Radiotherapy centres need a medical linear accelerator, complete with treatment couch and X-ray imaging, that can treat tumours anywhere in the body from any side. The patient lies still. Staff check the position with images taken on the couch, then leave the room, and must not have to return to change the beam's outline. The couch must also turn, so that beams can enter out of the usual plane.

A specialist maker builds 150 a year. Its dealers' engineers install the machine in existing treatment rooms, align it there and keep it running. The maker is a plate fabricator and vacuum assembler. It has no foundry, and cannot work toxic or very dense metals.

A separate modulator cabinet, already chosen, delivers 11 kV pulses of 5.8 µs.

| Need | Target or limit |
|---|---|
| X-rays; electrons | 6 and 15 MV; 6 to 15 MeV |
| Source to isocentre (planning convention) | 1000 ± 2 mm |
| Isocentre above floor | at most 1450 mm |
| Largest field at isocentre | 400 × 400 mm |
| Steps in the field's outline | at most 6 mm in the middle 180 mm, 12 mm outside |
| Free space, isocentre to head | at least 380 mm |
| Beam direction | full turn within 70 s |
| Turning axes of beam, field and couch | meet within 1 mm radius |
| Patient | 200 kg |
| Couch top height | 700 mm or lower, to 1500 mm or higher |
| Couch travel | 1250 mm lengthwise, ± 200 mm sideways, ± 90° |
| Imaging | along the treatment beam; also slices 400 mm wide |
| Room | 2900 mm high, 3650 mm behind isocentre, pit at most 350 mm |
| Mass | at most 13 t |
| Supply | 208 V three-phase, 22 kW without modulator |
| Stray radiation | IEC 60601-2-1 |
| Service | electron gun and microwave tube changed with gantry and shielding in place |

## Design

**What the isocentre dictates**

The source circles the patient at 1000 mm, and everything behind it must pass between isocentre and floor. With the isocentre at 1450 mm at most, only 450 mm remains for target, magnet, shielding and cover.

A straight accelerator pointing at the patient is impossible. The guide is 1348 mm long (2 × 44 + 24 × 52.5), so it would sweep a radius of over 2.3 m. It therefore lies parallel to the gantry axis, and a magnet turns the beam down. The swept radius is about 1273 mm. With the isocentre at 1295 mm, about 22 mm would be left over the floor, and the turning head could crush a foot, which needs 120 mm. I set the isocentre at 1405 mm: that leaves 132 mm, 12 mm of them for shims, floor and covers.

A closed ring round the patient would be stiffer. But with the couch turned 90°, its top, almost 2.4 m long, lies across the bore. An open C-arm on one bearing lets the couch turn.

**One frame under gantry and couch**

Separate foundations would let the two axes drift apart. Two 150 mm square tubes run from stand to couch in a 300 mm pit. Across them, two beams 250 mm deep raise the stand 110 mm over the floor. It sits on shims, with jack screws for height. Its M16 anchors pass through 21 mm holes, giving 2.5 mm of shift each way for alignment on site.

About 6.9 t turns, with its centre some 1 m ahead of the bearing (both estimates). That is 68 kN m. Twelve M20 screws on a 360 mm radius see at most 68 / (12 × 0.36 / 2) = 31 kN each, which their preload covers. The head hangs on two 40 mm side plates. Even if they were only 284 mm deep over the full 1.07 m, a 1.5 t head would sink under 0.2 mm with the gantry upright.

**Balancing before driving**

Five slabs and two wings of steel, about 2 t, sit some 0.8 m below the axis. They supply roughly 15.7 kN m, which no modest drive could hold. An estimated 350 N m is left with the arms parked. Unfolding barely moves the 34 kg X-ray tube outward, from 972 to 1000 mm off the axis; what links and panel add is to be measured.

The motor gives 2.6 N m × 250 × 120/17 × 0.7 = 3.2 kN m. One turn a minute needs 1765 rpm of its 1800. Chain pull is 3200 / 0.485 = 6.6 kN, against about 60 kN breaking load for 16B chain. The brake sits on the motor, so after a chain break only balance and friction hold the gantry. The 350 N m left can still swing it at a patient, so a second spring brake, sized for the worst imbalance, must grip the gantry itself, tripped when a sensor there disagrees with the motor. That imbalance, the brake's torque and its seat have yet to be worked out.

**Making and bending the beam**

A klystron stays in the stand and feeds the guide through a rotary joint on the axis. A transformer under it raises the modulator's 11 kV pulses of 5.8 µs to the 125 kV it needs. Fifteen MeV over 1.35 m is 11 MeV per metre on average. For 6 MeV, a plunger detunes one side cavity and lowers the field beyond it.

A plain 90° bend would spread the energies across the target. The 270° magnet brings them back to one line. Its orbit radii are 80, 40 and 80 mm. Fifteen MeV requires 0.65 T in the 42 mm gap and 1.3 T in the 21 mm gap, which two coils of 180 turns at 60 A would give only if the iron took no share. The tungsten target button is brazed into water-cooled copper, which withdraws 40 mm for electrons. A six-port carousel holds three X-ray filters and three sets of scattering foils.

**Shaping the field without losing room for the patient**

Hand-fitted blocks would bring staff back for every beam. Instead, 120 leaves follow the outline behind two pairs of jaws. At 510 mm from the target, a 2.55 mm pitch projects to 5 mm.

Leaves and jaws are tungsten alloy, 60, 70 and 75 mm thick. Steel of equal mass per area would make them 470 mm instead of 205 mm, and cut the free space to about 160 mm.

The leaves are wedges aimed at the target, with a 0.3 mm step that closes the line of sight between neighbours. A wide leaf weighs 8.2 N when it hangs; its actuator gives 15 N. Leaf stroke is 76 mm, so each bank also rides on a carriage with 128 mm of travel. A lower jaw weighs 341 N, and its drive gives 200 / 0.415 = 480 N. The jaw screws lock themselves.

**Three arms, nine joints**

Imaging fixed to the room could not follow the gantry. Two arms bring an X-ray tube and a panel to either side of the patient; a third carries a second panel under the treatment beam. All nine joints were to share one hollow reducer, motor, brake and encoder, with cables through a central tube.

Unfolded with the gantry on its side, the tube alone loads its shoulder with 34 × 9.81 × 1.11 = 370 N m. With links and joints I estimate 900 to 1000 N m. The motor gives 4.3 × 353 × 0.7 = 1060 N m, and the reducer is rated 1000 N m. Above a patient that is too little: this shoulder needs a larger reducer and motor, a second joint size. Its ratings, and its seats in arm and clevis, have yet to be worked out. The upper arms of the two side arms are closed aluminium boxes, held at the shoulder from both ends.

**A couch that starts low**

A single scissor with 880 mm arms, starting 208 mm high, rises at most 672 mm; 800 mm is needed. Longer arms would outgrow the base. Two stages give 1070 mm.

The ram is worst off at the bottom, where it rises 193 mm over its 960 mm length. Patient and moving couch, about 5 kN by estimate, ask for 25 kN of its 32 kN.

Lengthwise travel comes from two stages of 725 mm, driven by one pinion between two racks. Where the beam passes, the top is carbon fibre and foam, except for aluminium inserts that hold the removable side rails. The base juts out from the turntable, clear of the floor. Some 600 kg of couch at 1.3 m and the patient at 1.5 m make 10.6 kN m, or 7.2 kN on the most loaded of the ring's twelve M8 deck screws.

**Processes for 150 a year**

- Frames are cut plate, welded. The main bearing's seat is milled afterwards, because welding moves it.
- Most covers are vacuum-formed ABS, 4 mm thick, or 5 mm where wide and flat. They need draft and round edges, but only one-sided tools.
- Guide cells are turned copper, furnace-brazed in two halves that an electron-beam weld joins. The cells are then tuned by dimpling.
- Tungsten, lead and carbon pieces are bought finished, as are bearings, reducers, klystron, gun and panels.

**Lines that turn with the gantry**

Six cables and hoses roll between a drum and a trough, each in its own lane, so none is twisted. The collimator's trunk rolls on a tray in the same way. Cables up the couch follow the scissor arms.

**Assembly and service**

Base frame, stand, bearing and gantry come first, then counterweight, guide, shielding with target and magnet, arms, collimator and couch. The hood closes the head after the collimator. Dowels carry the beam axis from the head plate through the shields to the magnet.

The stand's doors lift off, and opening one stops the beam but not the drives needed for setting up. At full speed the drum could catch a hand. So with one open, the stand's amplifier holds gantry and couch to 1° a second, at which the drum's rim moves 5 mm/s, and the controller turns them only while a pendant's bars are held. The 1220 mm klystron must rise 820 mm to leave its solenoid, which puts its top at 2490 mm.

**Check against the brief**

- Beams: missed at 15 MeV, otherwise to be tested. Cavities and poles rest on first-order sums, and at 15 MeV the bend magnet needs its full 60 A. The air gap alone uses that up, so the iron leaves 15 MeV short: coils and supply must grow, and the 22 kW be summed again.
- Source distance: met; the button lies at 999.5 to 1001 mm.
- Isocentre height: met, 1405 mm.
- Field: met along both axes, 400 mm each; missed in the corners, which the 14° primary cone rounds off 249 mm from the centre. Does the buyer need them? They take a 15.8° cone, a larger carousel and a wider ring for the field-light mirror.
- Outline steps: met, 5 mm in the middle 200 mm and 10 mm outside.
- Free space: met, 426 mm under the tray guides.
- Full turn: met, ± 185° at 60 s a turn.
- Axes within 1 mm: to be tested after alignment. Before that, the head's sag with the gantry on its side and the give of bearing and stand must be worked out.
- Patient: the ram and the ring's screws carry 200 kg. Pivots, slides and the sag of the extended couch have yet to be calculated, then tested.
- Couch height: met, 630 to 1700 mm.
- Couch travel: met, 1450 mm, ± 250 mm and ± 95°.
- Slices: met by geometry. The panel shifts 150 mm, so its edge lies 350 mm off the beam's centre and 1500 mm from the focus. That ray is at 13.1° and passes 1000 × sin 13.1° = 227 mm from the axis, which gives slices 454 mm across.
- View along the beam: met, but the 400 × 300 mm panel cannot show the largest field, and has no sideways shift.
- Room: met, about 2680 mm high, 3290 mm behind the isocentre, 300 mm pit.
- Mass: not shown. The estimate, under 12 t, is too near the 13 t limit to rely on: the weights of all pieces have to be summed.
- Supply: rated 22 kW, or 61 A at unity power factor, behind an 80 A breaker. That is the whole limit, with nothing left for a stronger bend magnet: the new sum is open, and peak draw to be tested.
- Stray radiation: to be tested, and the main risk. Straight sideways from the target lie 225 mm of steel, 177 g/cm²; some directions have less, upward perhaps 100 g/cm². Leakage must be calculated in every direction before release, neutrons included, and shielding added where it is too high: lead against X-rays, borated polyethylene against neutrons.
- Service: to be tested. The gun's side pump makes it 165 mm across, so it would have to be tilted through a 140 mm hole. The rear hole is 184 mm wide and lies 51 mm to the pump's side of the beam: the gun passes straight, with 5 mm to spare all round.

The source arm's shoulder and the gantry's single brake fall short: both needs are missed.

The model that follows doesn't have the changes to shoulder, brake, bend magnet and field corners yet. All four hold up its release, as do the calculations still open above; on the field's corners we need your answer first.

design.py (build123d, millimetres) builds the pieces and their assembly, and ends with product, the parts list, where each made piece names the folder of its shop programs. Its other words: bodies: what moves as one, the first standing still; joins: how the copies of a body hold; joints: a tree, each at 0 in the pose drawn; stops: copies that meet at the end of a range; loops: pins that close a linkage; couples: gears, screws, belts and cables; cables: drawn only; order: each copy with the way it comes from, and how far; show: about six seconds of the product at work; stands: false if it is held, hung or bolted down; mounted: what a wall, door or bench holds; slings: cloth or cord fast to two bodies; carries: the load of its use; yearly: how many are made in a year; spec: the ratings, loads, sizes and flows of such a product; drives: what moves each axis; tools: tool points with their payload; tolerances: datums, sizes and fits that matter, by piece. Part 1 of 9:

FILE: design.py
"""C-arm medical linear accelerator with three imaging arms and a treatment couch."""

import math
from collections import Counter, defaultdict, namedtuple
from contextlib import contextmanager
from functools import cache, wraps

from build123d import *


# ---------------------------------------------------------------- sizes
# Sizes count from the finished floor under the isocentre; the whole stands on the bottom of its pit, PIT_DEPTH lower. Those of the stand, with ISOCENTRE, count from under its foot, STAND_RISE above the floor, so that the turning head clears a foot. Gantry sizes count from the isocentre, with z toward the target.
ISOCENTRE, STAND_RISE, TARGET, GANTRY_ANGLE = 1295, 110, 1000, 25
WALL, STIFF_WALL, PAST = 4, 5, 20  # formed covers, those with wide flat faces; how far a forming tool runs past the rim
GLUE_LINE, PAINT, PRESS = 0.08, 0.04, 0.03  # PRESS: interference of reamed and ground seats
POST_D, TUBE_WALL, BUSH_R, BACKLASH = 20, 5, 11.5, 0.15  # cover posts, hollow sections, seats of the bushes, gear teeth

# pit and turntable
DISC_R, DISC_T, CURB_R, PIT_WALL, PIT_WALL_ARC = 665, 8, 690, 6, 179.9
TURNTABLE_R, TURNTABLE_T, PIT_DECK_Z, PIT_DECK_T = 655, 60, -110, 40
BASE_BEAM, BASE_WALL, BASE_BEAM_Y, BASE_X = 150, 8, 400, (-3200, 550)
CROSS_BEAM, CROSS_WALL, CROSS_BEAM_L, CROSS_BEAM_X = 150, 16, 1030, (-2267, -3123)  # inside the stand's plinth
PIT_DEPTH, LEVEL_GAP, LEVEL_PAD, ANCHOR_BORE = CROSS_BEAM + BASE_BEAM, 10, 50, 21  # the stand is levelled and shifted on pads
RING_R, RING_H, RING_BOLTS = (200, 230, 260), 40, (215, 246)  # slewing ring of couch and collimator
RING_MODULE, RING_TEETH, PINION_TEETH, RING_GEAR_T, RING_GEAR_BORE, RING_GEAR_BOLTS = 3, 190, 18, 25, 262, 271
PINION_OFFSET, PIT_PINION, HEAD_PINION, PINION_BORE = RING_MODULE * (RING_TEETH + PINION_TEETH) / 2, 180, 143, 25  # the angles at which the two pinions stand
Shaft = namedtuple("Shaft", "d key top")  # a gearmotor's shaft; width and top of the DIN 6885 keyway in its pinion
RING_SHAFT, COUCH_SHAFT, GEARMOTOR_BOLTS = Shaft(25, 8, 15.8), Shaft(14, 5, 9.3), 24
TURN_PLATE, TURN_PLATE_T, TURN_BOLTS, TURN_HATCH = (-34, 98, 70), 15, ((44, 84), 58), (-44, 273, 44)  # outward from the pit's pinion, and half across

# stand
STAND_SECTION = [(570, 210, 50), (570, 1400, 2500), (400, 2440, 60), (0, 2550, 900)]
STAND_X, STAND_END, STAND_SEAM = (-3205, -2215), 70, 25
FOOT_X, FOOT_Y, FOOT_T, PLINTH_H, PLINTH_BEND, SHEET_T = (-3200, -2190), 518, 40, 206, 3, 2
STAND_FACE_X, STAND_FACE_Y, STAND_FACE_H, STAND_FACE_T, STAND_BORE, TOOLING_HOLES = -2280, 480, 2000, 60, 300, 250
STAND_SIDE_Y, STAND_SIDE_T, STAND_SIDE_X, STAND_SIDE_H = 430, 25, -3140, 1850
SHELF_Z, SHELF_L, SHELF_T = (780, 1750), 360, 10
BEARING_R, BEARING_W, BEARING_BOLTS, PILOT = (330, 390, 450), 90, (360, 422), 3
CHAIN_PITCH, CHAIN_ROLLER, SPROCKET_T, SPROCKET_TEETH, DRIVE_Z, GANTRY_RATIO = 25.4, 15.88, 15, (120, 17), 470, 250  # ISO 606 16B; the centres suit 142 pitches
KLYSTRON_X, TANK_H, FOCUS_H, CIRCULATOR_X, ROTARY_X = -2925, 500, 620, (-2800, -2550), -2260
SAMPLER_L, PICK_UP = 80, (16, 56, 24)  # the directional coupler, and the sockets of its two pick-ups
WAVEGUIDE, WAVEGUIDE_WALL, WAVEGUIDE_BEND, RF_SOCKET = (80, 42), 4, 200, 5  # heavy-wall WR284, 72.14 x 34.04 inside within 0.15; its ends sit in the flanges' sockets
RF_FLANGE, RF_BOLTS = (114.3, 76.2, 10), [(0, 29.57), (32.54, 29.57), (48.61, 14.68)]  # CPR284, ten screws
RF_SEAL, RF_CORD, RF_GROOVE = (83.4, 45.4, 6), 2.5, (3.3, 1.9)  # the O-ring's centre line; its groove squeezes it 24%
VENT, VENT_Z, INLET_X, INLET_Y, INLET_BORE = 223, (450, 2150), (-2640, -2540, -2440), (300, 385), 25
INLETS = [Vector(x, y, FOOT_T) for y in INLET_Y for x in INLET_X]  # pulse cable, mains, console; water in and out, air
INLETS[1], MAINS_BOX, MAINS_BORE = Vector(-2635, 170, FOOT_T), (130, 130, 100), 32
STAND_STOP, STAND_PULL, STAND_LATCH, STAND_LOCK, PULL = (-2383, 1144), (-2800, 1147), (-2275, 1144), (-2380, 860), (175, 170)
ROOF_Z, ROOF_POST_X, ROOF_POST_Y = 2420, (-2368, -2688), 245  # the doors end under the eaves
DOOR_PIVOT, DOOR_SWING, DOOR_RIB_X, DOOR_RAIL_Z, DOOR_FRAME = (-3178, 547), 90, (-3060, -2450), (260, 1060), (32, 10)  # depth and thickness of ribs and rails
HINGE_T, HINGE_R, HINGE_WASHER, DOOR_TAIL, DOOR_SWITCH_X = 12, 13, 2, (45, 10, 225), -2410  # the tail's length, half-width and direction
CAM, CAM_DEPTH, CAM_SQUARE, CAM_GRIP, DOOR_KEEPER_T = (33, 18, 3), 19, 8, 8, 6

# gantry covers
BODY_SECTION = [(0, -1232, 1300), (556, -1078, 70), (556, 300, 1500), (492, 865, 600), (422, 1138, 60), (0, 1226, 1000)]
BODY_X, BAND_X, BODY_SEAM_Z, BODY_EDGE = (-2065, -1500), (-1495, -1330), 30, 18
FRONT_X, FRONT_Y, FRONT_TAPER, FRONT_LEAN, FRONT_KNEE, FRONT_EDGE = -1340, 538, 0.06, 0.12, 300, 60  # half-width at the rear; its loss a mm forward and upward
FACE_X, THROAT_Z, THROAT_R, THROAT_SLOPE, HEAD_SEAM_X = -1072, 266, 450, 3, -440
CHIN_X, CHIN_Z, SHELF_ROOT_Z, FACE_SEAMS = -845, -548, -425, (-365, 301)
LIP_Z, HOOD_Y, HOOD_TAPER, HOOD_EDGE = 872, 490, 0.055, 45
NOSE = [(545, LIP_Z), (470, 1065), (250, 1235)]  # radius about the beam, height
CAP_TAIL_X, CAP_SLOPE, CAP_X, CAP_R, CAP_H, CAP_L = -900, 3.5, 30, 300, 120, 800
SKIRT_Z, SKIRT_R, SKIRT_TOP, SKIRT_BORE = 726, (455, 512), 890, 345
DISPLAY = [(285, -250, 50), (255, 252, 40)]
POINTER_SLOT, POINTER_Z = (310, 60), 420
DOOR_Y, DOOR_RIM_X, DOOR_TOP_Z, DOOR_RECESS = 290, -965, -478, (-1085, -810, 262)
GRIP_Y, GRIP_Z, GRIP = 370, (-710, -875), (32, 84)

# gantry frame and counterweight
BACK_X, BACK_T, BACK_BORE, HUB_T = -2025, 60, 250, 150
GUN_HOLE, GUN_HOLE_AT, GUN_LID_R, GUN_LID_BOLTS = 92, (-51, 1060), 116, 105  # off the beam, so that the gun passes straight with its side pump
SIDE_Y, SIDE_T, SIDE_TOP, SIDE_BOTTOM, SIDE_END, COVER_GAP = 250, 40, 1100, -880, 240, 28
TIE_Z, TIE_T, TIE_L = -470, 30, 480
SLABS, SLAB_T, SLAB_Z, SLAB_RODS = 5, 100, (-1140, -560), [(205, -620), (205, -1050)]
WING_T, WING_X, WING_Z = 100, (-1950, -1011), (-1060, -490)
BED_Z, BED_T, BED_END, HEAD_Z, HEAD_T = 880, 20, -294, 776, 40

# beam line
GUIDE_Z, GUIDE_X, CELLS, CELL, CELL_R, CAVITY_R, FEED_CELL = 1060, -1690, 26, 52.5, 55, 40, 6  # half a wavelength at 2856 MHz
BUNCHER_CELL, BUNCHER_CELLS = 44, 2  # the first cavities are 19, 44 and 48 long, in step with electrons that leave the gun at 0.3 of the speed of light
CELL_L = [BUNCHER_CELL if k < BUNCHER_CELLS else CELL for k in range(CELLS)]
CELL_X = [GUIDE_X + sum(CELL_L[:k]) for k in range(CELLS + 1)]
GUIDE_END, FEED_X = CELL_X[-1] + 3, CELL_X[FEED_CELL + 1]
TUNER, TUNER_Z, SWITCH_STUB, SWITCH_Z, SWITCH_STROKE = (6, 11), 10, 8, 11, 12  # a cell's tuning hole; the energy switch
GUIDE_FLANGE, GUN_FLANGE_T, EXIT_FLANGE_T, GUIDE_BOLTS, SADDLE_T = 75, 12, 24, 62, 15
CF_FLANGE, CF_BOLTS, CF_TUBE, CF_GASKET = (70, 12.7), 58.7 / 2, (35, 38), (36.8, 48.1, 2)  # ISO 3669 DN40CF
CF_SEAT, CF_KNIFE, PORT_L = (48.3, 1.3), (41.9, 0.65, 20), 23  # diameter and depth of the gasket's seat and of the knife edge, and its slope
PUMP_BORE, PUMP_STUB, PUMP_SEAT, PUMP_SOCKET = 14, 18, 18.03, 6
IRIS, DRIFT_TUBE, ORBIT_W, CHAMBER_FLOOR = (5, 6), (12, 1), 14, 4
GUIDE_STEERING_X, DRIFT_STEERING_X, STEERING_L, STEERING_R = -1416, (-205, -150), 36, (28, 105)
COOLING_TUBE, COOLING_X = (12, 1), (GUIDE_X + 45, GUIDE_END - 45)
COOLING_R, COOLING_ANGLE = CELL_R + COOLING_TUBE[0] / 2, 60
CELL_FLAT, SIDE_CAVITY, SIDE_CAVITY_WALL, SIDE_POST_R, SIDE_GAP, SIDE_FLAT = 42, (20, 14), (5, 4), 7, 5.4, 16  # radius and half length; the gap between the posts tunes it to 2856 MHz
SIDE_IRIS, FEED_IRIS, IRIS_DEPTH, COUPLER, COUPLER_DUCT = (24, 28), (28, 34), 7, (80, 45, 35), (64, 34)
COIL_X, COIL_L, COIL_R = (-1540, -1160, -930, -700, -470), 200, 120
WINDOW_Z, YOKE_Y, YOKE_T, MAGNET_COIL = 870, 56, 50, (34, 40)
ORBIT_R, POLE_GAP, POLE_MARGIN, POLE_STEP = (80, 40), (21, 10.5), 20, 3  # in the weak and the strong field; POLE_GAP counts from the middle; the step stands back for its fringe
SLIT_W, SLIT_ARC, CHAMBER_TUBE, CHAMBER_TUBE_Z = 6, 16, (10, 1), (1065, 1150)  # 0.97 of the slit's width for each 1% of energy
CHAMBER_T, CHAMBER_Z, LID_T, CHAMBER_FOOT, CHAMBER_FOOT_X, BELLOWS_L = 20, (1011, 1205, 1245), 2, (50, 70), 100, 60
PLUG_R, PLUG_BOSS, BEAM_CONE, REAR_SHIELD_X, REAR_SHIELD_Z = (57, 72), (30, 12), 14, (-105, -62), (1014, 1140)  # the tungsten round the target
SHIELD_T, SHIELD_R, SHIELD_X, SHIELD_BOLTS = (80, 80, 100), 400, -200, [(320, 150), (-150, 215)]
SHIELD_Z = [HEAD_Z + HEAD_T + sum(SHIELD_T[:k]) for k in range(3)]
SHIELD_DOWELS, YOKE_DOWELS = ((40, 80, 120), 190), (-70, 190)
DOWEL_DEPTH, DOWEL_SLOT = 40, 0.6  # one plate of each pair is reamed right through; a dowel's slot is so much longer than wide
DOME_X, DOME_Y, DOME_R, DOME_CENTRE, DOME_BOLTS, DOME_SEAT = (-200, 275), 195, 426, (10, 0, 833), ((-120, 180), 158), 60  # the lead over the magnet follows the head cap
CAROUSEL_OFFSET, CAROUSEL_Z, CAROUSEL_T, PORTS, PORT_R, FILTER_R = 120, 862, 10, 6, 33, 42  # the 14 degree cone of the beam passes a port
TARGET_X, TARGET_STROKE, TARGET_ROD, TARGET_BAR, TARGET_NOSE, TARGET_BUTTON = -130, 40, 45, (30, 14), 17, (6, 1.5)
TARGET_WELL = 7.5  # on its floor the button lies at the focus of primary cone, jaws and leaves
WATERWAY_D, WATERWAY_X, WATERWAY_Y, PLUG_L, ELBOW = 5, (-18, 9), 8, 4, (20, 11)  # the water runs in a U round the button
FOIL_T, FOIL_STEPS, FOIL_GAP, FOIL_HOLDER_T, HEAD_UNIT_BOLTS = 0.5, (14, 7), 16, 2, 94
MIRROR_Z, SLEEVE_Z, MONITOR_Z, HEAD_UNIT_R, LIGHT_WAY, LIGHT_WAY_Z = 798, (731, 839), (840, 860), 102, 35, (758, 834)
LAMP_X = MIRROR_Z - TARGET  # the lamp lies as far from the mirror as the target does

# collimator
COLLIMATOR_R, COLLIMATOR_Z, COLLIMATOR_SEAM, MOUNT_R, MOUNT_T, FIELD = 395, (442, 722), 595, 285, 6, 250
EYE = (270, 124)
TOP_PLATE_R, TOP_PLATE_T, COLUMN_XY, LEAF_PLATE_Z, LEAF_PLATE_T = 340, 12, 210, 543, 10
Jaw = namedtuple("Jaw", "top thick width span roller past plate screw")  # from the target: top, rollers, side plate's edges, screw
UPPER_JAW = Jaw(280, 70, 170, 20, 332, 5.7, (278, 351), 322)
LOWER_JAW = Jaw(367, 75, 220, 16.5, 415, 1.15, (351, 447), 402)
JAW_OPEN, JAW_SET, JAW_ROLLERS, JAW_PIN, JAW_SIDE_L, JAW_SIDE_T, JAW_PLAY = 11.3, 7, (3, 13), 8, 195, 12, 0.3
JAW_TRACK, NUT_GROOVE, JAW_RPM = 6.04, (8.06, 11.8), 300
JAW_PAD, PAD_AT, PAD_PLAY = (8, 4), (12, 1.5), 0.02  # the side pads lie outside the track, and this angle from the jaw's ends
JAW_GUIDE_BOLTS, JAW_GUIDE_COUNTERBORE = (-175, -95, 95, 175), (11, 6.5)  # the lower guides can be shifted on their screws, whose heads lie under the carriage rails
SCREW_HEIGHT, SCREW_L, BRACKET_T, DRIVE_BOLTS = 21, 195, 10, 10
JAW_NUT_H, END_BEARING_GAP, END_BEARING_BOLTS = 40, 2, (15, 27)  # a jaw's screw lies level with its pin, and runs in a bearing at its far end
LEAF_Z, LEAF_H, LEAF_L, LEAF_TIP, LEAF_TRAVEL, LEAF_RIB, LEAF_T, LEAF_PITCH = 490, 60, 164, 103, 76, 2.5, 2.5, 2.55
LEAF_ROWS, WIDE_ROW, APERTURE_R, TONGUE = (22, -7), 15, 60, 0.15  # a leaf's upper and lower half lie TONGUE to either side, so that no gap is open to the beam
LEAF_NECK, LEAF_EDGE_R, LEAF_NUT, LEAF_PLAY = (2, 1.5), 1.1, (9.6, 2.3, 6), 0.04  # the rib is a round bead on a neck: its width, and how far its shoulders stand back
COMB_H, COMB_ROOM, COMB_WING = 20, (109, 99), 9  # half the width that the leaves take in the lower and the upper comb
MOTOR_D, MOTOR_NECK, KEEPER_T, KEEPER_SHIFT, BARRIER_Y = 8, 5.5, 1.5, 5, 195
TRAY_GUIDE, TRAY_GUIDE_Y, TRAY_REBATE, PAWL, PAWL_X = (20, 10, 280), 147, (8, 6.3), (12, 20), 149  # for a tray 289 x 285 x 6
COMB_X, COMB_Y, COMB_T, CARRIAGE_TRAVEL, CARRIAGE_SET, LEAF_RAIL_Y = (105, 235), 132, 10, 128, 25, 118
LEAF_BOARD, LEAF_BOARD_R, LEAF_BOARD_ANGLES = (160, 70), 315, (55, 90, 125, 235, 270, 305)
LEAF_PLUGS, BUS_PLUGS, TRUNK_PLUG, MOTOR_PLUG = [(22 * k - 26, -13) for k in range(5)], [(-56, 27), (52, 27)], (14, 27), (-22, 28)  # on the leaf board
STOP_TERMINALS = {**{name: (26 * k - 65, -32) for k, name in enumerate(("supply", "couch buttons", "touch guards", "water and focus", "drive enable", "contactor"))},
                  **{name: (26 * k - 65, 32) for k, name in enumerate(("console button", "room door", "modulator enable", "left button", "right button", "stand doors"))}}
DISPLAY_BOARD, STOP_BOARD, BOARD_T, BOARD_EDGE, SPACER = (160, 110), (170, 80), 1.6, 5, 5

# imaging arms
SHOULDER, ARM_Z, UPPER_L, FORE_L = (-1110, 655), -262, 690, 590
SOURCE_ARM, PANEL_ARM = (184.5, -26.5, 0), (175.5, 20, 52)  # directions of upper arm, forearm and hand when parked
SOURCE_DISTANCE, PANEL_DISTANCE, PORTAL_IMAGING = 1000, 500, (-53, 96, -133)  # focus and panel from the isocentre; how far the portal's joints turn to face it
PORTAL_SHOULDER, PORTAL_WRIST, PORTAL_L = (-1240, -90, -430), (-1065, -90, -570), (620, 545)
LINK_R, LINK_T, DECK_Z, LINK_BEAM, ARM_H, ARM_RATIO = 93, 20, 10, (100, 75), 460, 353
FORE_BEAM, BEAM_START, PORTAL_RIB, PORTAL_BRACKET_T = (140, 75), 30, (6, 100), 30  # a forearm's beam reaches over the bolt circles of both joints
WEB_T, WEB_Y, WEB_START, BULKHEAD_X, ROOF_SCREWS = 10, 80, 55, 115, 5  # the upper arm's closed box
WEB_HOLE, WEB_HOLE_PITCH, HAND_HOLE = 180, 240, 130
CABLE_TUBE, ROTOR_BORE = (30, 1, 205), 32  # turns with the joint, and keeps the cables off the motor shaft
OUTPUT_BOLTS, CASE_BOLTS, SPIGOT_R, HOUSING_BOLTS, BRAKE_BOLTS, CABLE_BORE = 50, 84, 75, 68.5, 50, 20
WRIST_H, WRIST_DRAFT = 300, 1.2
ARM_VENT, ARM_VENT_Z, ARM_VENT_ANGLES = 8, (75, 105, 135, 190), (-100, -106, -112)
CLEVIS_ANGLE, CLEVIS_R, CLEVIS_CAP = 40, 85, (106, 98, 215)  # cap: radius, depth, length
CARRIER_SPIGOT, CARRIER_FLANGE, CARRIER_BOLTS, CARRIER_FLOAT, PIVOT_BALL = (45, 18), (100, 6), 38, 3, (35, 12, 24, 16)  # diameter and width of the ring, and of the ball at its faces
SOURCE_BOX, SOURCE_X, SOURCE_DRAFT, SOURCE_MID, RISER, FOCUS = (380, 540), (-115, 198, 290), 6, 25, 70, 125
BEZEL, SOURCE_VENT, VENT_PITCH = (180, 430, 18), 11.5, 24
TUBE_R, TUBE_FOOT = 58, (100, 250, 60)
PANEL_COVER, PANEL, PANEL_X, PANEL_BACK_T, PORTAL_Z, PORTAL_T = (600, 510, 68), (470, 44), 125, 12, -858, 63
PANEL_SHIFT, PANEL_RAIL_Y, PANEL_BLOCKS, PANEL_DRIVE_AT, PANEL_PLATE_T, MINI_RAIL_H = 150, 90, 71, (140, 395), 6, 13  # the kV panel's slide
GUSSET, GUSSET_Y, PANEL_LEAD, SLIDE_LEAD = (40, 170, 12), 43, (40, 230), (110, 20)
GUARD_H, GUARD_TRAVEL = 12, 5  # sprung mounts of the covers that face the patient

# couch
TREATMENT_LIFT = 650
TOP_Z, TOP_Y, TOP_T, TOP_X, TAIL_Y, NOTCH_PITCH, TOP_SEAM = 630, 265, 12, (170, 400, 1337, 2276, 2545), 215, 140, (3, 0.6)
PLINTH, PLINTH_Z, PLINTH_PLATE = [(440, 165, 30), (735, 300, 150), (1845, 300, 60)], (12, 115, 160), (320, 64)
COUCH_BED_Z, COUCH_BED_T, RISER_X = 17, 25, (450, 645)
SCISSOR_L, SCISSOR_W, SCISSOR_T, SCISSOR_Y, PIVOT_X, PIVOT_Z, STAGE, LIFT = 880, (58, 78, 90), 20, (173, 195, 217), 835, 87, 104, 1070
LIFT_DECK_X, LIFT_DECK_Y, LIFT_DECK_Z, LIFT_DECK_T, SKIRT_H = (735, 1810), 270, 335, 10, (270, 368)
RAM_X, RAM_PIN, LUG_H, LUG_W, SCISSOR_TIE, DECK_CORNER = 1775, 20, 50, 70, (70, 12), 40
TIE_AT, PIVOT_D, PIVOT_NUT_D, DECK_COVER_T, RACK_BLADE = (55, 75), 20, 30, 3, 8  # ties of the inner and the outer links, from their pivots
APRON_LATCH, APRON_LATCH_X, TRUNK_EXIT, JUNCTION, JUNCTION_AT = (18, 55), 470, (60, 305), (45, 70, 20), (1782.5, -15)
ROLLER_SLOT, SHIM_T, RIB_Y, DECK_TUBE = 35.4, 2.8, 125, 60
SLIDE_X, SLIDE_H, LATERAL, LATERAL_X = (850, 1695), 29, 250, 1210.5
HOUSING_X, HOUSING_Y, HOUSING_Z, CONTROL = (720, 1820), (135, 275), (376, 520), (925, 450, 360, 84)  # control panel: x, z, length, height
COUCH_MODULE, COUCH_TEETH, COUCH_BACKLASH, RACK_L, LENGTHWISE_X, RACK_Y, PINION_Z = 2, 52, 0.35, (530, 790), 1605, 40, 12
LENGTHWISE, END_STOP_T, FORK_T = (-115, 610), 10, 12  # each of two stages: 1450 in all, up to 20 from the gantry's face
CARRIAGE_WEB_X, CARRIAGE_WEB_Y, CARRIAGE_WEB = (780, 1750), 124, (20, 120)
BEAM_X, BEAM_Y, BEAM, RAIL_H, CARRIAGE_T = (1000, 2275), 90, (60, 80), 30, 12
CARRIAGE_Z = LIFT_DECK_Z + LIFT_DECK_T + SLIDE_H
BEAM_Z = CARRIAGE_Z + CARRIAGE_T + RAIL_H
TOP_BASE_Z = BEAM_Z + BEAM[1] + RAIL_H
TOP_RAIL, TOP_WALL, TOP_RAIL_Y, TOP_RAIL_X, CROSS_BAR = (40, 80), (8, 9), 235, 340, (40, 60)  # wall and corner radius of the extrusion
CARBON_WALL, SIDE_RAIL, RAIL_SPACER = 5, (10, 25, 927), (20, 20)
RAIL_SCREWS, SIDE_SCREWS, SIDE_SCREW_Z = (-440, -408, -16, 16, 408, 440), (-385, 235, 260, 345, 430), 28  # from the middle of a rail
HEAD_TONGUE, HEAD_TONGUE_X = (20, 60, 15), (185, 500)  # thickness, depth and depth at the tip

# ways for cables
ARM_LEAD, PORTAL_LEAD, BED_SLOT, DISPLAY_LEADS = (-1400, -330), (150, -638), (-1800, 195), (-110, 340)
HEAD_LEAD, COLLIMATOR_LEAD, COUCH_LEAD_X = (-100, 100), (-162, -65), 564
TRAY_R, TRAY_H, TRAY_T, TRAY_POSTS, TRAY_RELIEF, TRAY_SLOT = (104, 199), 23, 3, 130, (146, 8), (36, 9, 112)  # the collimator's trunk rolls on this tray, and leaves by a slot: length, half-width, direction
DRUM, DRUM_FLANGE, DRUM_BOLTS, LANES, LANE_W, DIVIDER_T = (220, 4), (290, 10), 272, 6, 22, 2  # the gantry's lines roll between drum and trough, each in its own lane
TROUGH_R, TROUGH_T, TROUGH_ARC = 273, 4, 156
WIND_R, WIND_LOOP, WIND_END = (121, 262), -100, 15  # radii of the two wraps; angles of the loop between them, and where the inner one leaves the drum
LINES, CLAMP_R, CLAMP_ANGLE, CLAMP_MID, CLAMP_T, CLAMP_BOLTS = ((6, -47), (6, -37), (12, -24), (16, -5), (16, 15), (20, 38)), 284, 50, 110, 15, (28, 40)  # each line's diameter, and its place in the two clamps
GROMMET_R, CLIP_WALL = 20, 2.8

# materials and finishes
STEEL, BRIGHT, ALUMINIUM, SHEET_ALUMINIUM = "mild steel S235", "steel C45", "aluminium 6061-T6", "aluminium 5052-H32"
TUNGSTEN = "tungsten alloy"  # W-Ni-Cu of 18 g/cm3, not magnetic; its maker sinters and grinds it to size
GREY, SIDE_GREY, DARK, BLUE, IVORY = "#b3b3ba paint", "#8a8e96 paint", "#54575b paint", "#5b9bc2 paint", "#cdc8c0 paint"
COUCH_GREY, TOP_GREY, WHITE, BLACK, FRAME = "#83858b paint", "#a4a9b6 paint", "#e4e3dc paint", "#1b1b1d paint", "#6d7378 paint"


# ---------------------------------------------------------------- shapes that many pieces share
X, Y, Z = Vector(1, 0, 0), Vector(0, 1, 0), Vector(0, 0, 1)
ON_Z = (Align.CENTER, Align.CENTER, Align.MIN)
UNDER_Z = (Align.CENTER, Align.CENTER, Align.MAX)


def sin(angle):
    return math.sin(math.radians(angle))


def cos(angle):
    return math.cos(math.radians(angle))


def tan(angle):
    return math.tan(math.radians(angle))


def polar(r, angle, z=0):
    return Vector(r * cos(angle), r * sin(angle), z)


def ring_of(r, count, z=0, start=0):
    return [polar(r, start + k * 360 / count, z) for k in range(count)]


def corners_of(a, b, z=0):
    return [Vector(u, v, z) for u in (-a, a) for v in (-b, b)]


def across(half):
    """A section from its right half (y, z, radius), bottom to top."""
    return [*half, *((-y, z, r) for y, z, r in reversed(half) if y)]


def lengthwise(half):
    """A plan from its far half (x, y, radius)."""
    return [*half, *((x, -y, r) for x, y, r in reversed(half) if y)]


def oblong(x0, x1, y0, y1, r=0):
    return [(x0, y0, r), (x1, y0, r), (x1, y1, r), (x0, y1, r)]


def outline(corners, inset=0, plane=Plane.XY, keep=False):
    """The face inside corners (u, v, radius), drawn in by inset; keep."""
    points = [Vector(u, v) for u, v, _ in corners]
    hand = math.copysign(1, sum(a.cross(b).Z for a, b in zip(points, points[1:] + points[:1])))
    runs = []
    for before, here, after, (_, _, r) in zip(points[-1:] + points, points, points[1:] + points[:1], corners):
        a, b = (here - before).normalized(), (after - here).normalized()
        turn = math.atan2(a.cross(b).Z, a.dot(b))
        here = here + (Z.cross(a) + Z.cross(b)) * (hand * inset / (1 + a.dot(b)))
        r = r if keep or not r else r - inset * math.copysign(1, turn * hand)
        reach = r * math.tan(abs(turn) / 2)
        runs.append((here - a * reach, here + (b - a).normalized() * (r / math.cos(turn / 2) - r), here + b * reach) if r > 0 else (here,))
    edges = []
    for run, following in zip(runs, runs[1:] + runs[:1]):
        if len(run) == 3:
            edges.append(Edge.make_three_point_arc(*run))
        if (following[0] - run[-1]).length > 1e-4:
            edges.append(Edge.make_line(run[-1], following[0]))
    face = Face(Wire(edges))
    return plane * (face if face.normal_at().Z > 0 else -face)


def block(x0, x1, y0, y1, z0, z1):
    return Solid.make_box(x1 - x0, y1 - y0, z1 - z0, Plane((x0, y0, z0)))


def rod(d, length, at=(0, 0, 0), way=Z):
    return Solid.make_cylinder(d / 2, length, Plane(at, z_dir=way))


def section(*points):
    """Half of a turned piece: (radius, z) or (radius, z, corner radius)."""
    return outline([(*p, 0)[:3] for p in points], plane=Plane.XZ)


def tube_section(w, h, wall=TUBE_WALL, r=None):
    """Hollow section; rolled corners have a radius of twice the wall."""
    rim = oblong(-w / 2, w / 2, -h / 2, h / 2, r or 2 * wall)
    return Face(outline(rim).outer_wire(), [outline(rim, wall).outer_wire()])


def strip(path, t, r):
    """A sheet's section along its outer face, which turns left at each corner, with inner radius r."""
    points = [Vector(*p) for p in path]
    ways = [(b - a).normalized() for a, b in zip(points, points[1:])]
    inner = [p + (Z.cross(a) + Z.cross(b)) * (t / (1 + a.dot(b))) for p, a, b in zip(points, ways[:1] + ways, ways + ways[-1:])]
    bent = [0, *[1] * (len(path) - 2), 0]
    return outline([(p.X, p.Y, (r + t) * k) for p, k in zip(points, bent)] + [(p.X, p.Y, r * k) for p, k in zip(inner, bent)][::-1])


def gear_face(module, teeth, backlash=BACKLASH):
    """Involute teeth of 20 degrees, the first on +x."""
    pitch = module * teeth / 2
    base, root, tip = pitch * cos(20), pitch - 1.25 * module, pitch + module

    def half(r):
        roll = math.acos(min(base / r, 1))
        return math.degrees((math.pi * module - 2 * backlash) / 4 / pitch + tan(20) - math.radians(20) - math.tan(roll) + roll)

    start, edges = max(base, root), []
    radii = (start, (start + tip) / 2, tip)
    for a in (k * 360 / teeth for k in range(teeth)):
        edges += [Edge.make_three_point_arc(*(polar(r, a + s * half(r)) for r in radii)) for s in (-1, 1)]
        edges += [Edge.make_line(polar(root, a + s * half(start)), polar(start, a + s * half(start))) for s in (-1, 1) if start > root]
        edges += [Edge.make_line(polar(tip, a - half(tip)), polar(tip, a + half(tip))), Edge.make_line(polar(root, a + half(start)), polar(root, a + 360 / teeth - half(start)))]
    return Face(Wire.combine(edges)[0])


def rack_face(length):
    """Rack 20 high with its pitch line on y = 0 and a gap at x = 0."""
    pitch, m, points = math.pi * COUCH_MODULE, COUCH_MODULE, []
    count = int(length / 2 / pitch)
    for x in ((k + 0.5) * pitch for k in range(-count, count)):
        root, tip = pitch / 4 + 1.25 * m * tan(20), pitch / 4 - m * tan(20)
        points += [(x - root, -1.25 * m), (x - tip, m), (x + tip, m), (x + root, -1.25 * m)]
    points += [(length / 2, -1.25 * m), (length / 2, m - 20), (-length / 2, m - 20), (-length / 2, -1.25 * m)]
    return outline([(*p, 0) for p in points])


def sprocket_r(teeth):
    return CHAIN_PITCH / 2 / sin(180 / teeth)


def sprocket_face(teeth):
    """Sprocket with a roller seat on +x."""
    r, seat, edges = sprocket_r(teeth), CHAIN_ROLLER / 2 + 0.3, []
    flank = lambda a, s: polar(r, a) + polar(seat, a + s * 115)
    tip = lambda a, s: flank(a, s) + polar(11, a + s * 25)
    for a in (k * 360 / teeth for k in range(teeth)):
        edges += [Edge.make_three_point_arc(flank(a, -1), polar(r - seat, a), flank(a, 1)), *(Edge.make_line(flank(a, s), tip(a, s)) for s in (-1, 1)), Edge.make_line(tip(a, 1), tip(a + 360 / teeth, -1))]
    return Face(Wire.combine(edges)[0])


def keyed_bore(shaft):
    return Face(Wire.make_circle((shaft.d - PRESS) / 2)) + outline(oblong(0, shaft.top, -shaft.key / 2, shaft.key / 2))


def creases(part):
    """The edges at which two faces meet at an angle."""
    normals = defaultdict(list)
    for face in part.faces():
        for edge in face.edges():
            normals[edge].append(face.normal_at(edge @ 0.5))
    return [edge for edge, (a, *b) in normals.items() if b and a.get_angle(b[0]) > 3]


def pan(corners, depth, draft, edge, wall, keep=False):
    """A drafted tub from its rim at z = 0 to its round-edged crown; with a wall, the room inside it."""
    past = PAST if wall else 0
    with BuildPart() as tub:
        loft([outline(corners, wall / cos(draft) + z * tan(draft), Plane.XY.offset(z)) if not keep else
              outline([(u, v, r - wall) for u, v, r in corners], wall / cos(draft) + z * tan(draft), Plane.XY.offset(z), True) for z in (-past, depth - wall)], ruled=True)
        fillet(tub.edges().group_by(Axis.Z)[-1], edge - wall)
    return tub.part


def sleeve(half, length, edge, wall):
    """A section drawn out along x, with both ends rolled in; with a wall, the room inside it, open at the ends."""
    with BuildPart() as body:
        extrude(outline(across(half), wall, Plane.YZ.offset(wall - length / 2)), length - 2 * wall)
        fillet(body.edges().group_by(Axis.X)[0] + body.edges().group_by(Axis.X)[-1], edge - wall)
        if wall:
            extrude(outline(across(half), edge + 1, Plane.YZ), length / 2 + 4 * PAST, both=True)
    return body.part


def shell(body, *trim, wall=WALL):
    """The wall of a formed cover, trimmed to a box."""
    outer = body(0) & block(*trim) if trim else body(0)
    return outer - body(wall)


# ---------------------------------------------------------------- pieces, fasteners and their holes
Screw = namedtuple("Screw", "piece d length clear sink")
Pin = namedtuple("Pin", "piece d length out")
LARGE_PIN, SMALL_PIN = Pin("Dowel pin", 8, 36, 12), Pin("Small dowel", 4, 10, 3)
PITCH = {3: 0.5, 4: 0.7, 5: 0.8, 6: 1, 8: 1.25, 10: 1.5, 12: 1.75, 16: 2, 20: 2.5}
CORE = {3: 2.5, 4: 3.3, 5: 4.2, 6: 5, 8: 6.8, 10: 8.5, 12: 10.2, 16: 14, 20: 17.5}
CLEARANCE = {3: 3.4, 4: 4.5, 5: 5.5, 6: 6.6, 8: 9, 10: 11, 12: 13.5, 16: 17.5, 20: 22}
CAP_HEAD = {3: (5.5, 2.5), 4: (7, 3), 5: (8.5, 4), 6: (10, 5), 8: (13, 6), 10: (16, 8), 12: (18, 10), 16: (24, 14), 20: (30, 17)}
PIECES, HOLES, SLOTS, BLANKS, DRILLED, POSTS = {}, defaultdict(dict), {}, {}, {}, {}


def xyz(v):
    return [round(c, 6) + 0.0 for c in v]


def with_holes(name, part):
    """The hole series of the assembly: clearance, countersunk, tapped and reamed holes, each through or as deep as its screw needs."""
    BLANKS[name], DRILLED[name], cutters, own = part, [], [], "folder" in PIECES[name]
    for at, along, kind, d, reach, sink in HOLES[name].values():
        faces = sorted({round((p - at).dot(along), 2) for p, _ in part.find_intersection_points(Axis(at, along))})
        faces = [t for t in faces if t > -0.6] or [0, reach]
        mouth = at + along * faces[0]
        thick = (faces[1] if kind == "tap" else max(t for t in faces if t < max(reach, faces[1]) + 0.1)) - faces[0]
        hole = dict(at=mouth, along=along, d=d, depth=thick, through=True, kind=kind, sink=sink, middle=mouth + along * thick / 2)
        point = lambda r, depth: Solid.make_cone(r, 0, r / tan(59), Plane(mouth + along * depth, z_dir=along))
        if kind == "tap":
            depth = math.ceil(reach - faces[0] + 1.5 * PITCH[d]) if own else reach - faces[0] + (1 if d > 3 else 0.5)
            drilled = math.ceil(depth + 2 * PITCH[d])
            if thick > (drilled + 0.3 * d + 1.5 if own else depth + 0.5):
                hole.update(depth=depth, drilled=drilled, through=False, middle=mouth)
        elif reach < faces[1] - 0.1:
            hole.update(depth=reach - faces[0], through=False, middle=mouth)
        if any((h["middle"] - hole["middle"]).length < 0.05 for h in DRILLED[name]):
            continue
        over = d / 4 if own or kind != "tap" else 0
        cutters += [rod(d, over + hole["depth"] + over * hole["through"], mouth - along * over, along)]
        if own and not hole["through"]:
            cutters += [rod(CORE[d], drilled, mouth, along) + point(CORE[d] / 2, drilled) if kind == "tap" else point(d / 2, hole["depth"])]
        if sink:
            cutters += [Solid.make_cone(sink / 2 + 0.5, 0, sink / 2 + 0.5, Plane(mouth - along * 0.5, z_dir=along))]
        if kind == "tap" and not own:
            PIECES[name].setdefault("threads", []).append({"male": False, "d": d, "pitch": PITCH[d], "from": xyz(mouth), "to": xyz(mouth + along * hole["depth"])})
        DRILLED[name].append(hole)
    if name in SLOTS:
        plane, d, depth = SLOTS[name]
        with BuildPart() as slot:
            with BuildSketch(plane):
                SlotCenterToCenter(DOWEL_SLOT, d)
            extrude(amount=depth)
        cutters.append(slot.part)
    return Part(Compound(part.cut(*cutters).solids()).wrapped) if cutters else part


def piece(**entry):
    def register(make):
        name = make.__name__[5:].replace("_", " ").capitalize()
        PIECES[name] = entry if "bought" in entry else {"folder": make.__name__[5:], **entry}
        return cache(wraps(make)(lambda: with_holes(name, make())))
    return register


def made(material, finish, **more):
    return piece(material=material, finish=finish, **more)


def bought(name, grams, finish="steel", material="steel", **more):
    return piece(bought=name, grams=grams, finish=finish, material=material, **more)


def thread(d, start, end, pitch=None, male=True):
    return [{"male": male, "d": d, "pitch": pitch or PITCH[d], "from": [0, 0, start], "to": [0, 0, end]}]


def standard(title, norm, d, length, sink=0):
    PIECES[f"{title} M{d}x{length}"] = {"bought": f"{norm} M{d}x{length}"}
    return Screw(f"{title} M{d}x{length}", d, length, CLEARANCE[d], sink)


def cap(d, length):
    return standard("Cap screw", "ISO4762", d, length)


def button(d, length):
    return standard("Button screw", "ISO7380", d, length)


def sunk(d, length):
    return standard("Countersunk screw", "ISO10642", d, length, round(2.24 * d + 0.1, 1))


@cache
def make_cap_screw(d, length):
    head, key = CAP_HEAD[d]
    with BuildPart() as screw:
        revolve(section((0, -length), (d / 2, -length), (d / 2, 0), (head / 2, 0), (head / 2, d), (0, d)))
        with BuildSketch(Plane.XY.offset(d)):
            RegularPolygon(key / 2, 6, major_radius=False)
        extrude(amount=-0.55 * d, mode=Mode.SUBTRACT)
    return screw.part


@cache
def make_button_screw(d, length):
    head, high, key = {4: (7.6, 2.2, 2.5), 5: (9.5, 2.75, 3), 6: (10.5, 3.3, 4)}[d]
    with BuildPart() as screw:
        revolve(section((0, -length), (d / 2, -length), (d / 2, 0), (head / 2, 0), (head / 2, 0.2 * high), (0.4 * head, 0.65 * high), (0.24 * head, high), (0, high)))
        with BuildSketch(Plane.XY.offset(high)):
            RegularPolygon(key / 2, 6, major_radius=False)
        extrude(amount=-0.6 * high, mode=Mode.SUBTRACT)
    return screw.part


@cache
def make_countersunk_screw(d, length):
    with BuildPart() as screw:
        revolve(section((0, -length), (d / 2, -length), (d / 2, -0.62 * d), (1.12 * d, 0), (0, 0)))
        with BuildSketch():
            RegularPolygon({3: 2, 4: 2.5, 5: 3, 6: 4, 8: 5}[d] / 2, 6, major_radius=False)
        extrude(amount=-0.44 * d, mode=Mode.SUBTRACT)
    return screw.part


# ---------------------------------------------------------------- the skin: each body is the outside of a cover, or with a wall the room inside it
FAR = 3000
SOURCE_SEAM = SOURCE_X[1] + 1 - GUARD_TRAVEL
STAND_L, BODY_L, BAND_L = (x1 - x0 for x0, x1 in (STAND_X, BODY_X, BAND_X))
HOOD_LEAN = (BODY_SECTION[3][0] - BODY_SECTION[4][0]) / (BODY_SECTION[4][1] - BODY_SECTION[3][1])
CROWN_SLOPE = (BODY_SECTION[5][1] - BODY_SECTION[4][1]) / BODY_SECTION[4][0]
CROWN_Z = BODY_SECTION[5][1] - BODY_SECTION[5][2] * (math.hypot(1, CROWN_SLOPE) - 1)
CAP_PLANE = Plane((CAP_TAIL_X, 0, CROWN_Z), x_dir=(cos(CAP_SLOPE), 0, -sin(CAP_SLOPE)), z_dir=(sin(CAP_SLOPE), 0, cos(CAP_SLOPE))).shift_origin((CAP_X, 0, CROWN_Z - (CAP_X - CAP_TAIL_X) * tan(CAP_SLOPE)))


@cache
def door_body(wall):
    return sleeve([(STAND_SECTION[0][0], 100, 30), *STAND_SECTION[1:]], STAND_L, STAND_SEAM, wall)


@cache
def stand_end_body(wall):
    return pan(across([(STAND_SECTION[0][0], 100, 60), *STAND_SECTION[1:]]), STAND_END, 5, 45, wall)


@cache
def side_body(wall):
    return sleeve(BODY_SECTION, BODY_L, BODY_EDGE, wall)


@cache
def band_body(wall):
    return sleeve(BODY_SECTION, BAND_L, BODY_EDGE, wall)


def front_y(x, z):
    return FRONT_Y - FRONT_TAPER * (x - FRONT_X) - FRONT_LEAN * max(z - FRONT_KNEE, 0)


def front_section(x):
    rise = 18 + 0.025 * (x - FRONT_X)
    (_, keel, keel_r), (y, chine, _) = BODY_SECTION[:2]
    half = front_y(x, 0)
    return across([(0, keel + rise, keel_r), (half, keel + rise + (chine - keel) * half / y, 80), (half, FRONT_KNEE, 1500), (front_y(x, 1100), 1100, 0)])


def throat(gap, end):
    """The arch from the face to the head, gap inside the skin: its corner, and its far end."""
    r = THROAT_R + gap
    corner = (FACE_X - gap, THROAT_Z + r * tan(45 - THROAT_SLOPE / 2))
    return [(*corner, r), (end, corner[1] + (end - corner[0]) * tan(THROAT_SLOPE), 0)]


def front_profile():
    rear, end = FRONT_X - 4 * PAST, HEAD_SEAM_X + 4 * PAST
    return [(rear, -1400, 0), (CHIN_X, -1400, 0), (CHIN_X, CHIN_Z, 75), (FACE_X, SHELF_ROOT_Z, 110), *throat(0, end), (end, 1000, 0), (rear, 1000, 0)]


@cache
def front_body(wall):
    """Lower housing, face and throat, which flow into each other."""
    rear, end = FRONT_X - 3 * PAST - wall, HEAD_SEAM_X + 3 * PAST + wall
    with BuildPart() as body:
        loft([outline(front_section(x), wall, Plane.YZ.offset(x)) for x in (rear, end)], ruled=True)
        extrude(outline(front_profile(), wall, Plane.XZ), 700, both=True, mode=Mode.INTERSECT)
        profile = outline(front_profile(), wall, Plane.XZ).outer_wire()
        on_rim = lambda p: profile.distance_to((p.X, 0, p.Z)) < 0.01 and p.Z < 900
        fillet([e for e in body.edges() if all(on_rim(e @ t) for t in (0, 0.5, 1)) and ((e @ 0).Y * (e @ 1).Y > 0 or (e @ 0.5).Z < -1000)], FRONT_EDGE - wall)
    return body.part


def hood_y(x, z):
    return HOOD_Y - HOOD_TAPER * (x - FRONT_X) - HOOD_LEAN * (z - BODY_SECTION[3][1])


@cache
def hood_body(wall):
    low, ridge = LIP_Z - 2 * PAST - wall, BODY_SECTION[5][1]
    with BuildPart() as body:
        rows = []
        for x in (BAND_X[0] - 4 * PAST - wall, 600):
            eaves = hood_y(x, ridge) / (1 - HOOD_LEAN * CROWN_SLOPE)
            rows.append(outline(across([(hood_y(x, low - wall), low - wall, 0), (eaves, ridge - CROWN_SLOPE * eaves, HOOD_EDGE + 15), BODY_SECTION[5]]), wall, Plane.YZ.offset(x)))
        loft(rows, ruled=True)
        centre = Edge.make_three_point_arc(*((r, 0, z) for r, z in NOSE))
        bow = Edge.make_circle(centre.radius - wall, Plane(centre.arc_center, z_dir=-Y, x_dir=X), 2, 80)
        ends = [bow @ 0, bow @ 1]
        nose = Face(Wire([bow, *Wire.make_polygon([ends[1], (0, 0, ends[1].Z), (0, 0, ends[0].Z), ends[0]], close=False).edges()]))
        add(Solid.revolve(nose, 360, Axis.Z) + block(-FAR, 0, -FAR, FAR, 0, FAR), mode=Mode.INTERSECT)
        split(bisect_by=CAP_PLANE.offset(-wall), keep=Keep.BOTTOM)
        fillet([e for e in creases(body) if (e @ 0.5).Z > LIP_Z and (e @ 0.5).X > BAND_X[0]], 25 - wall)
    return body.part


def cap_line(inset):
    """The head cap's outline on the hood's deck."""
    r, tail = CAP_R - inset, CAP_L - 3 * inset
    flank = lambda s: Edge.make_three_point_arc((0, s * r), (-0.65 * tail, s * 0.72 * r), (-0.95 * tail, s * 0.27 * r))
    return Face(Wire([Edge.make_three_point_arc((0, -r), (r, 0), (0, r)), flank(1), flank(-1), Edge.make_three_point_arc(flank(1) @ 1, (-tail, 0), flank(-1) @ 1)]))


@cache
def cap_body(wall):
    across_r, tail_r = ((half**2 + CAP_H**2) / 2 / CAP_H for half in (CAP_R, CAP_L))
    axis = CAP_H - across_r
    arc = lambda r, *angles: Edge.make_three_point_arc(*(Vector((r - wall) * sin(a), 0, CAP_H - r + (r - wall) * cos(a)) for a in angles))
    front, tail = arc(across_r, 0, 30, 60), arc(tail_r, -21, -10, 0)
    face = Face(Wire([tail, front, *Wire.make_polygon([front @ 1, ((front @ 1).X, 0, axis), ((tail @ 0).X, 0, axis), tail @ 0], close=False).edges()]))
    spindle = Axis((0, 0, axis), X)
    return Solid.revolve(face.rotate(spindle, -90), 180, spindle) & block(-FAR, FAR, -FAR, FAR, -PAST if wall else 0, FAR)


def skirt_y(x, z):
    return front_y(x, SKIRT_Z + FRONT_EDGE) - 2 + (z - SKIRT_Z) * tan(2)  # its sides open upward


@cache
def skirt_body(wall):
    top, lean = SKIRT_TOP + 3 * PAST + wall, (SKIRT_R[1] - SKIRT_R[0]) / (SKIRT_TOP - SKIRT_Z)
    cone = lambda z: SKIRT_R[0] + lean * (z - SKIRT_Z) - wall * math.hypot(1, lean)
    with BuildPart() as body:
        loft([outline(across([(skirt_y(x, SKIRT_Z), SKIRT_Z, FRONT_EDGE), (skirt_y(x, top + wall), top + wall, 0)]), wall, Plane.YZ.offset(x)) for x in (HEAD_SEAM_X - 3 * PAST - wall, 600)], ruled=True)
        add(Solid.revolve(section((0, SKIRT_Z + wall), (cone(SKIRT_Z + wall), SKIRT_Z + wall, 22 - wall), (cone(1000), 1000), (0, 1000)), 360, Axis.Z) + block(-FAR, 0, -FAR, FAR, 0, FAR), mode=Mode.INTERSECT)
    return body.part


def door_line(top, r=20):
    (_, keel, _), (y, chine, _) = BODY_SECTION[:2]
    return across([(0, keel + 60, 950), (DOOR_Y, keel + 60 + (chine - keel) * DOOR_Y / y, 20), (DOOR_Y, top, r)])


def recess(corners, z, wall, depth=4, slope=2):
    """A sunken field in a crown at z."""
    return Solid.make_loft([outline(corners, slope * (z - h) - wall * math.hypot(1, slope), Plane.XY.offset(h)).outer_wire() for h in (z - depth - wall, z + 1)], True)


@cache
def portal_body(wall):
    depth = CHIN_X - DOOR_RIM_X
    with BuildPart() as body:
        add(pan(door_line(-400), depth, 1.5, 9, wall))
        extrude(outline([(z, x - DOOR_RIM_X + 0.5, r) for x, z, r in [*front_profile()[:4], (FACE_X, 0, 0), (-1400, 0, 0)]], wall, Plane.YZ), 400, both=True, mode=Mode.INTERSECT)
        fillet([e for e in creases(body) if (e @ 0.5).Z > WALL + 1 and (e @ 0.5).Y > DOOR_RECESS[1]], 8 - wall)
        add(recess(oblong(-DOOR_RECESS[2], DOOR_RECESS[2], *DOOR_RECESS[:2], 20), depth, wall), mode=Mode.SUBTRACT)
    return body.part


def bowl(depth, edge, wall):
    radius = lambda z: COLLIMATOR_R - z * tan(1.5) - wall / cos(1.5)
    low = -PAST if wall else 0
    return Solid.revolve(section((0, low), (radius(low), low), (radius(depth - wall), depth - wall, edge - wall), (0, depth - wall)), 360, Axis.Z)


@cache
def collar_body(wall):
    return bowl(COLLIMATOR_Z[1] - COLLIMATOR_SEAM - 3, 45, wall)


@cache
def bowl_body(wall):
    return bowl(COLLIMATOR_SEAM - 3 - COLLIMATOR_Z[0], 70, wall)


def link_line(x0, x1, r):
    return oblong(x0 - r, x1 + r, -r, r, r)


@cache
def arm_body(wall):
    depth = ARM_H / 2 - 8
    return pan(link_line(-UPPER_L / 2, UPPER_L / 2, LINK_R + 9 + depth * tan(1.2)), depth, 1.2, 8, wall)


@cache
def forearm_body(wall):
    return pan(link_line(0, FORE_L, LINK_R + 9), LINK_T + FORE_BEAM[1] + WALL - 2, 2, 35, wall)


@cache
def clevis_body(wall):
    r, depth, length = CLEVIS_CAP
    return pan(link_line(0, length + 60, r), depth, 2, 25, wall)


@cache
def wrist_body(wall):
    return pan(link_line(0, PANEL_X + 60, LINK_R + WALL + 0.6), WRIST_H, WRIST_DRAFT, 30, wall)


def source_line():
    return oblong(-SOURCE_BOX[0] / 2, SOURCE_BOX[0] / 2, -SOURCE_BOX[1] / 2, SOURCE_BOX[1] / 2, 45)

@cache
def source_front_body(wall):
    depth, (w, h, deep) = SOURCE_X[2] - SOURCE_X[1] - 1, BEZEL
    sunk_in = recess(oblong(-w / 2, w / 2, -h / 2, h / 2, 85), depth, wall, deep, 0.7), recess(oblong(-250, 250, -SOURCE_MID - 35, 35 - SOURCE_MID, 10), depth, wall, 6, 1)
    return pan(source_line(), depth, 14, 18, wall, keep=True) - sunk_in


@cache
def source_back_body(wall):
    return pan(source_line(), SOURCE_SEAM - SOURCE_X[0], SOURCE_DRAFT, 30, wall, keep=True)


@cache
def panel_body(wall):
    w, h, depth = PANEL_COVER
    return pan(oblong(-w / 2, w / 2, -h / 2, h / 2, 25), depth, 3, 14, wall) - recess(oblong(-230, 230, -228, 228, 45), depth, wall)


@cache
def plinth_body(wall):
    low, knee, top = PLINTH_Z
    start, bevel = low - (PAST if wall else 0), 24
    with BuildPart() as body:
        rows = ((start, wall + (start - low) * tan(1.5)), (knee - wall * tan(bevel / 2), wall + (knee - low) * tan(1.5) - 0.02), (top - wall, wall / cos(bevel) + (knee - low) * tan(1.5) + (top - wall - knee) * tan(bevel)))
        loft([outline(lengthwise(PLINTH), inset, Plane.XY.offset(z)) for z, inset in rows], ruled=True)
        split(bisect_by=Plane((PLINTH[1][0], 0, top), z_dir=(-sin(19), 0, cos(19))).offset(-wall), keep=Keep.BOTTOM)
        fillet([e for e in creases(body) if (e @ 0.5).Z > low + WALL], 12 - wall)
    return body.part


@cache
def housing_body(wall):
    return pan(oblong(*HOUSING_X, HOUSING_Z[0] - 120, HOUSING_Z[1], 40), HOUSING_Y[1] - HOUSING_Y[0], 1.5, 22, wall)


@cache
def tail_body(wall):
    length = TOP_X[4] - TOP_X[3]
    return pan(lengthwise([(-200, TOP_Y + 10, 60), (length - 25, TAIL_Y - 10, 60)]), 90, 35, 40, wall, keep=True)


# ---------------------------------------------------------------- base frame and turntable
@made(STEEL, FRAME)
def make_base_beam():
    with BuildPart() as p:
        extrude(tube_section(BASE_BEAM, BASE_BEAM, BASE_WALL), BASE_X[1] - BASE_X[0])
    return p.part


@made(STEEL, FRAME)
def make_cross_beam():
    with BuildPart() as p:
        extrude(tube_section(CROSS_BEAM, CROSS_BEAM + STAND_RISE - LEVEL_GAP, CROSS_WALL), CROSS_BEAM_L)
    return p.part


@bought("stack of slotted machinery shims 50 x 50, for M16, 7 to 13 high", 150, "steel", "stainless steel")
def make_levelling_pad():
    with BuildPart() as p:
        Box(LEVEL_PAD, LEVEL_PAD, LEVEL_GAP, align=UNDER_Z)
        extrude(outline(oblong(-9, 9, -9, LEVEL_PAD, 9)), -LEVEL_GAP, mode=Mode.SUBTRACT)
    return p.part


def washer(bore, d, t):
    with BuildPart() as p:
        Cylinder(d / 2, t, align=ON_Z)
        Hole(bore / 2)
    return p.part


@piece(bought="ISO7089 M16")
def make_anchor_washer():
    return washer(17, 30, 3)


@piece(bought="ISO2338 8x36")
def make_dowel_pin():
    return dowel(LARGE_PIN.d, LARGE_PIN.length)


@piece(bought="ISO2338 4x10")
def make_small_dowel():
    return dowel(4, 10)


@made(STEEL, FRAME)
def make_pit_deck():
    with BuildPart() as p:
        with BuildSketch():
            Circle(CURB_R + 12)
            Circle(80, mode=Mode.SUBTRACT)  # couch cables
            near, far, half = TURN_HATCH
            add(outline(oblong(PINION_OFFSET + near, PINION_OFFSET + far, -half, half, 10)).rotate(Axis.Z, PIT_PINION), mode=Mode.SUBTRACT)  # the gearmotor hangs here
        extrude(amount=PIT_DECK_T)
    return p.part


@made(STEEL, "zinc steel")
def make_turn_motor_plate():
    near, far, half = TURN_PLATE
    with BuildPart() as p:
        extrude(outline(oblong(near, far, -half, half, 8)), TURN_PLATE_T)
        Hole(18)
    return p.part


@made(STEEL, FRAME)
def make_pit_wall():
    with BuildPart() as p:
        revolve(outline(oblong(CURB_R - 4 - PIT_WALL, CURB_R - 4, 0, -PIT_DECK_Z - DISC_T), plane=Plane.XZ), revolution_arc=PIT_WALL_ARC)
    return p.part


@made(STEEL, DARK)
def make_curb_ring():
    with BuildPart() as p:
        with BuildSketch():
            Circle(CURB_R)
            Circle(DISC_R + 3, mode=Mode.SUBTRACT)
        extrude(amount=DISC_T)
    return p.part


SLEWING_RING = "crossed roller slewing ring 400 x 520 x 42, tapped, sealed"


@bought(SLEWING_RING, 12500, "ground steel", "bearing steel")
def make_slewing_outer():
    _, race, outer = RING_R
    with BuildPart() as p:
        revolve(section((race + 0.05, 0), (outer, 0), (outer, RING_H), (race + 0.05, RING_H), (race + 0.05, 27.05), (race + 6.05, 21), (race + 0.05, 14.95)))
    return p.part


@bought(SLEWING_RING, 12000, "ground steel", "bearing steel")
def make_slewing_inner():
    bore, race, _ = RING_R
    with BuildPart() as p:
        revolve(section((bore, 2), (race, 2), (race, 15), (race + 6, 21), (race, 27), (race, RING_H + 2), (bore, RING_H + 2)))
    return p.part


@made(STEEL, "blackened steel")
def make_ring_gear():
    with BuildPart() as p:
        extrude(gear_face(RING_MODULE, RING_TEETH), RING_GEAR_T)
        Hole(RING_GEAR_BORE)
    return p.part


@made(BRIGHT, "blackened steel")
def make_ring_pinion():
    with BuildPart() as p:
        extrude(gear_face(RING_MODULE, PINION_TEETH), RING_GEAR_T)
        extrude(keyed_bore(RING_SHAFT), RING_GEAR_T, mode=Mode.SUBTRACT)
    return p.part


def worm_case(side, depth, shaft):
    """Worm gearmotor behind its mounting face at z = 0, the motor along x, brake and feedback at its end."""
    r = shaft.d / 2 + 0.05
    with BuildPart() as p:
        extrude(outline(oblong(-side / 2, side / 2, -side / 2, side / 2, 8)), -depth)
        add([rod(56, 110, (side / 2, 0, -depth / 2), X), rod(48, 25, (side / 2 + 110, 0, -depth / 2), X)])
        revolve(section((0, 0), (r, 0), (r, -9.95), (r + 5, -9.95), (r + 5, -40.05), (0, -40.05)), mode=Mode.SUBTRACT)
    return p.part


def worm_shaft(length, key, shaft):
    r = shaft.d / 2
    with BuildPart() as p:
        revolve(section((0, -40), (r + 5, -40), (r + 5, -10), (r, -10), (r, length - 0.5), (r - 0.5, length), (0, length)))
        add(block(0, shaft.top - 0.3, 0.015 - shaft.key / 2, shaft.key / 2 - 0.015, length - key, length - 1))
    return p.part


RING_DRIVE = "DC worm gear motor 48 V 90 W, 280 to 1, 11 rpm, 45 N m, plug-in shaft 25, with brake and twin ten-turn potentiometers"


@bought(RING_DRIVE, 4200, "black paint", "aluminium")
def make_ring_gearmotor():
    return worm_case(80, 70, RING_SHAFT)


@bought(RING_DRIVE, 620)
def make_ring_gearmotor_shaft():
    return worm_shaft(HEAD_T + RING_H + 1, RING_GEAR_T, RING_SHAFT)


@bought(RING_DRIVE, 460)
def make_short_gearmotor_shaft():
    return worm_shaft(RING_H + 1, RING_GEAR_T, RING_SHAFT)


@made(STEEL, FRAME)
def make_turntable():
    with BuildPart() as p:
        with BuildSketch():
            Circle(TURNTABLE_R)
            with PolarLocations(460, 5, 70, 275):
                Circle(130, mode=Mode.SUBTRACT)
            with Locations((COUCH_LEAD_X / 2, 0)):
                SlotCenterToCenter(COUCH_LEAD_X, 75, mode=Mode.SUBTRACT)  # cable way to the couch
        extrude(amount=TURNTABLE_T)
    return p.part


@made(ALUMINIUM, WHITE)
def make_floor_disc():
    with BuildPart() as p:
        with BuildSketch():
            Circle(DISC_R)
            add(outline(oblong(RISER_X[0] - 2, 800, -152, 152, 8)), mode=Mode.SUBTRACT)
        extrude(amount=DISC_T)
    return p.part


# ---------------------------------------------------------------- stand
def post_bar(name):
    length, mitre = POSTS[name]
    with BuildPart() as p:
        Cylinder(POST_D / 2, length + POST_D, align=UNDER_Z)
        split(bisect_by=Plane((0, 0, -length), z_dir=(sin(mitre), 0, cos(mitre))))
    return p.part


@made(STEEL, FRAME)
def make_stand_foot():
    with BuildPart() as p:
        extrude(outline(oblong(*FOOT_X, -FOOT_Y, FOOT_Y, 10)), FOOT_T)
        extrude(outline(oblong(-2660, -2400, -400, -200, 40)), FOOT_T, mode=Mode.SUBTRACT)  # cables to the couch
        with Locations(*INLETS):
            Hole(INLET_BORE)  # plugs and hoses from the pit
        with Locations(INLETS[1]):
            Hole(MAINS_BORE)
    return p.part


BEARING_SEAT = (BEARING_R[1] - 2, BEARING_R[2] + 0.05)
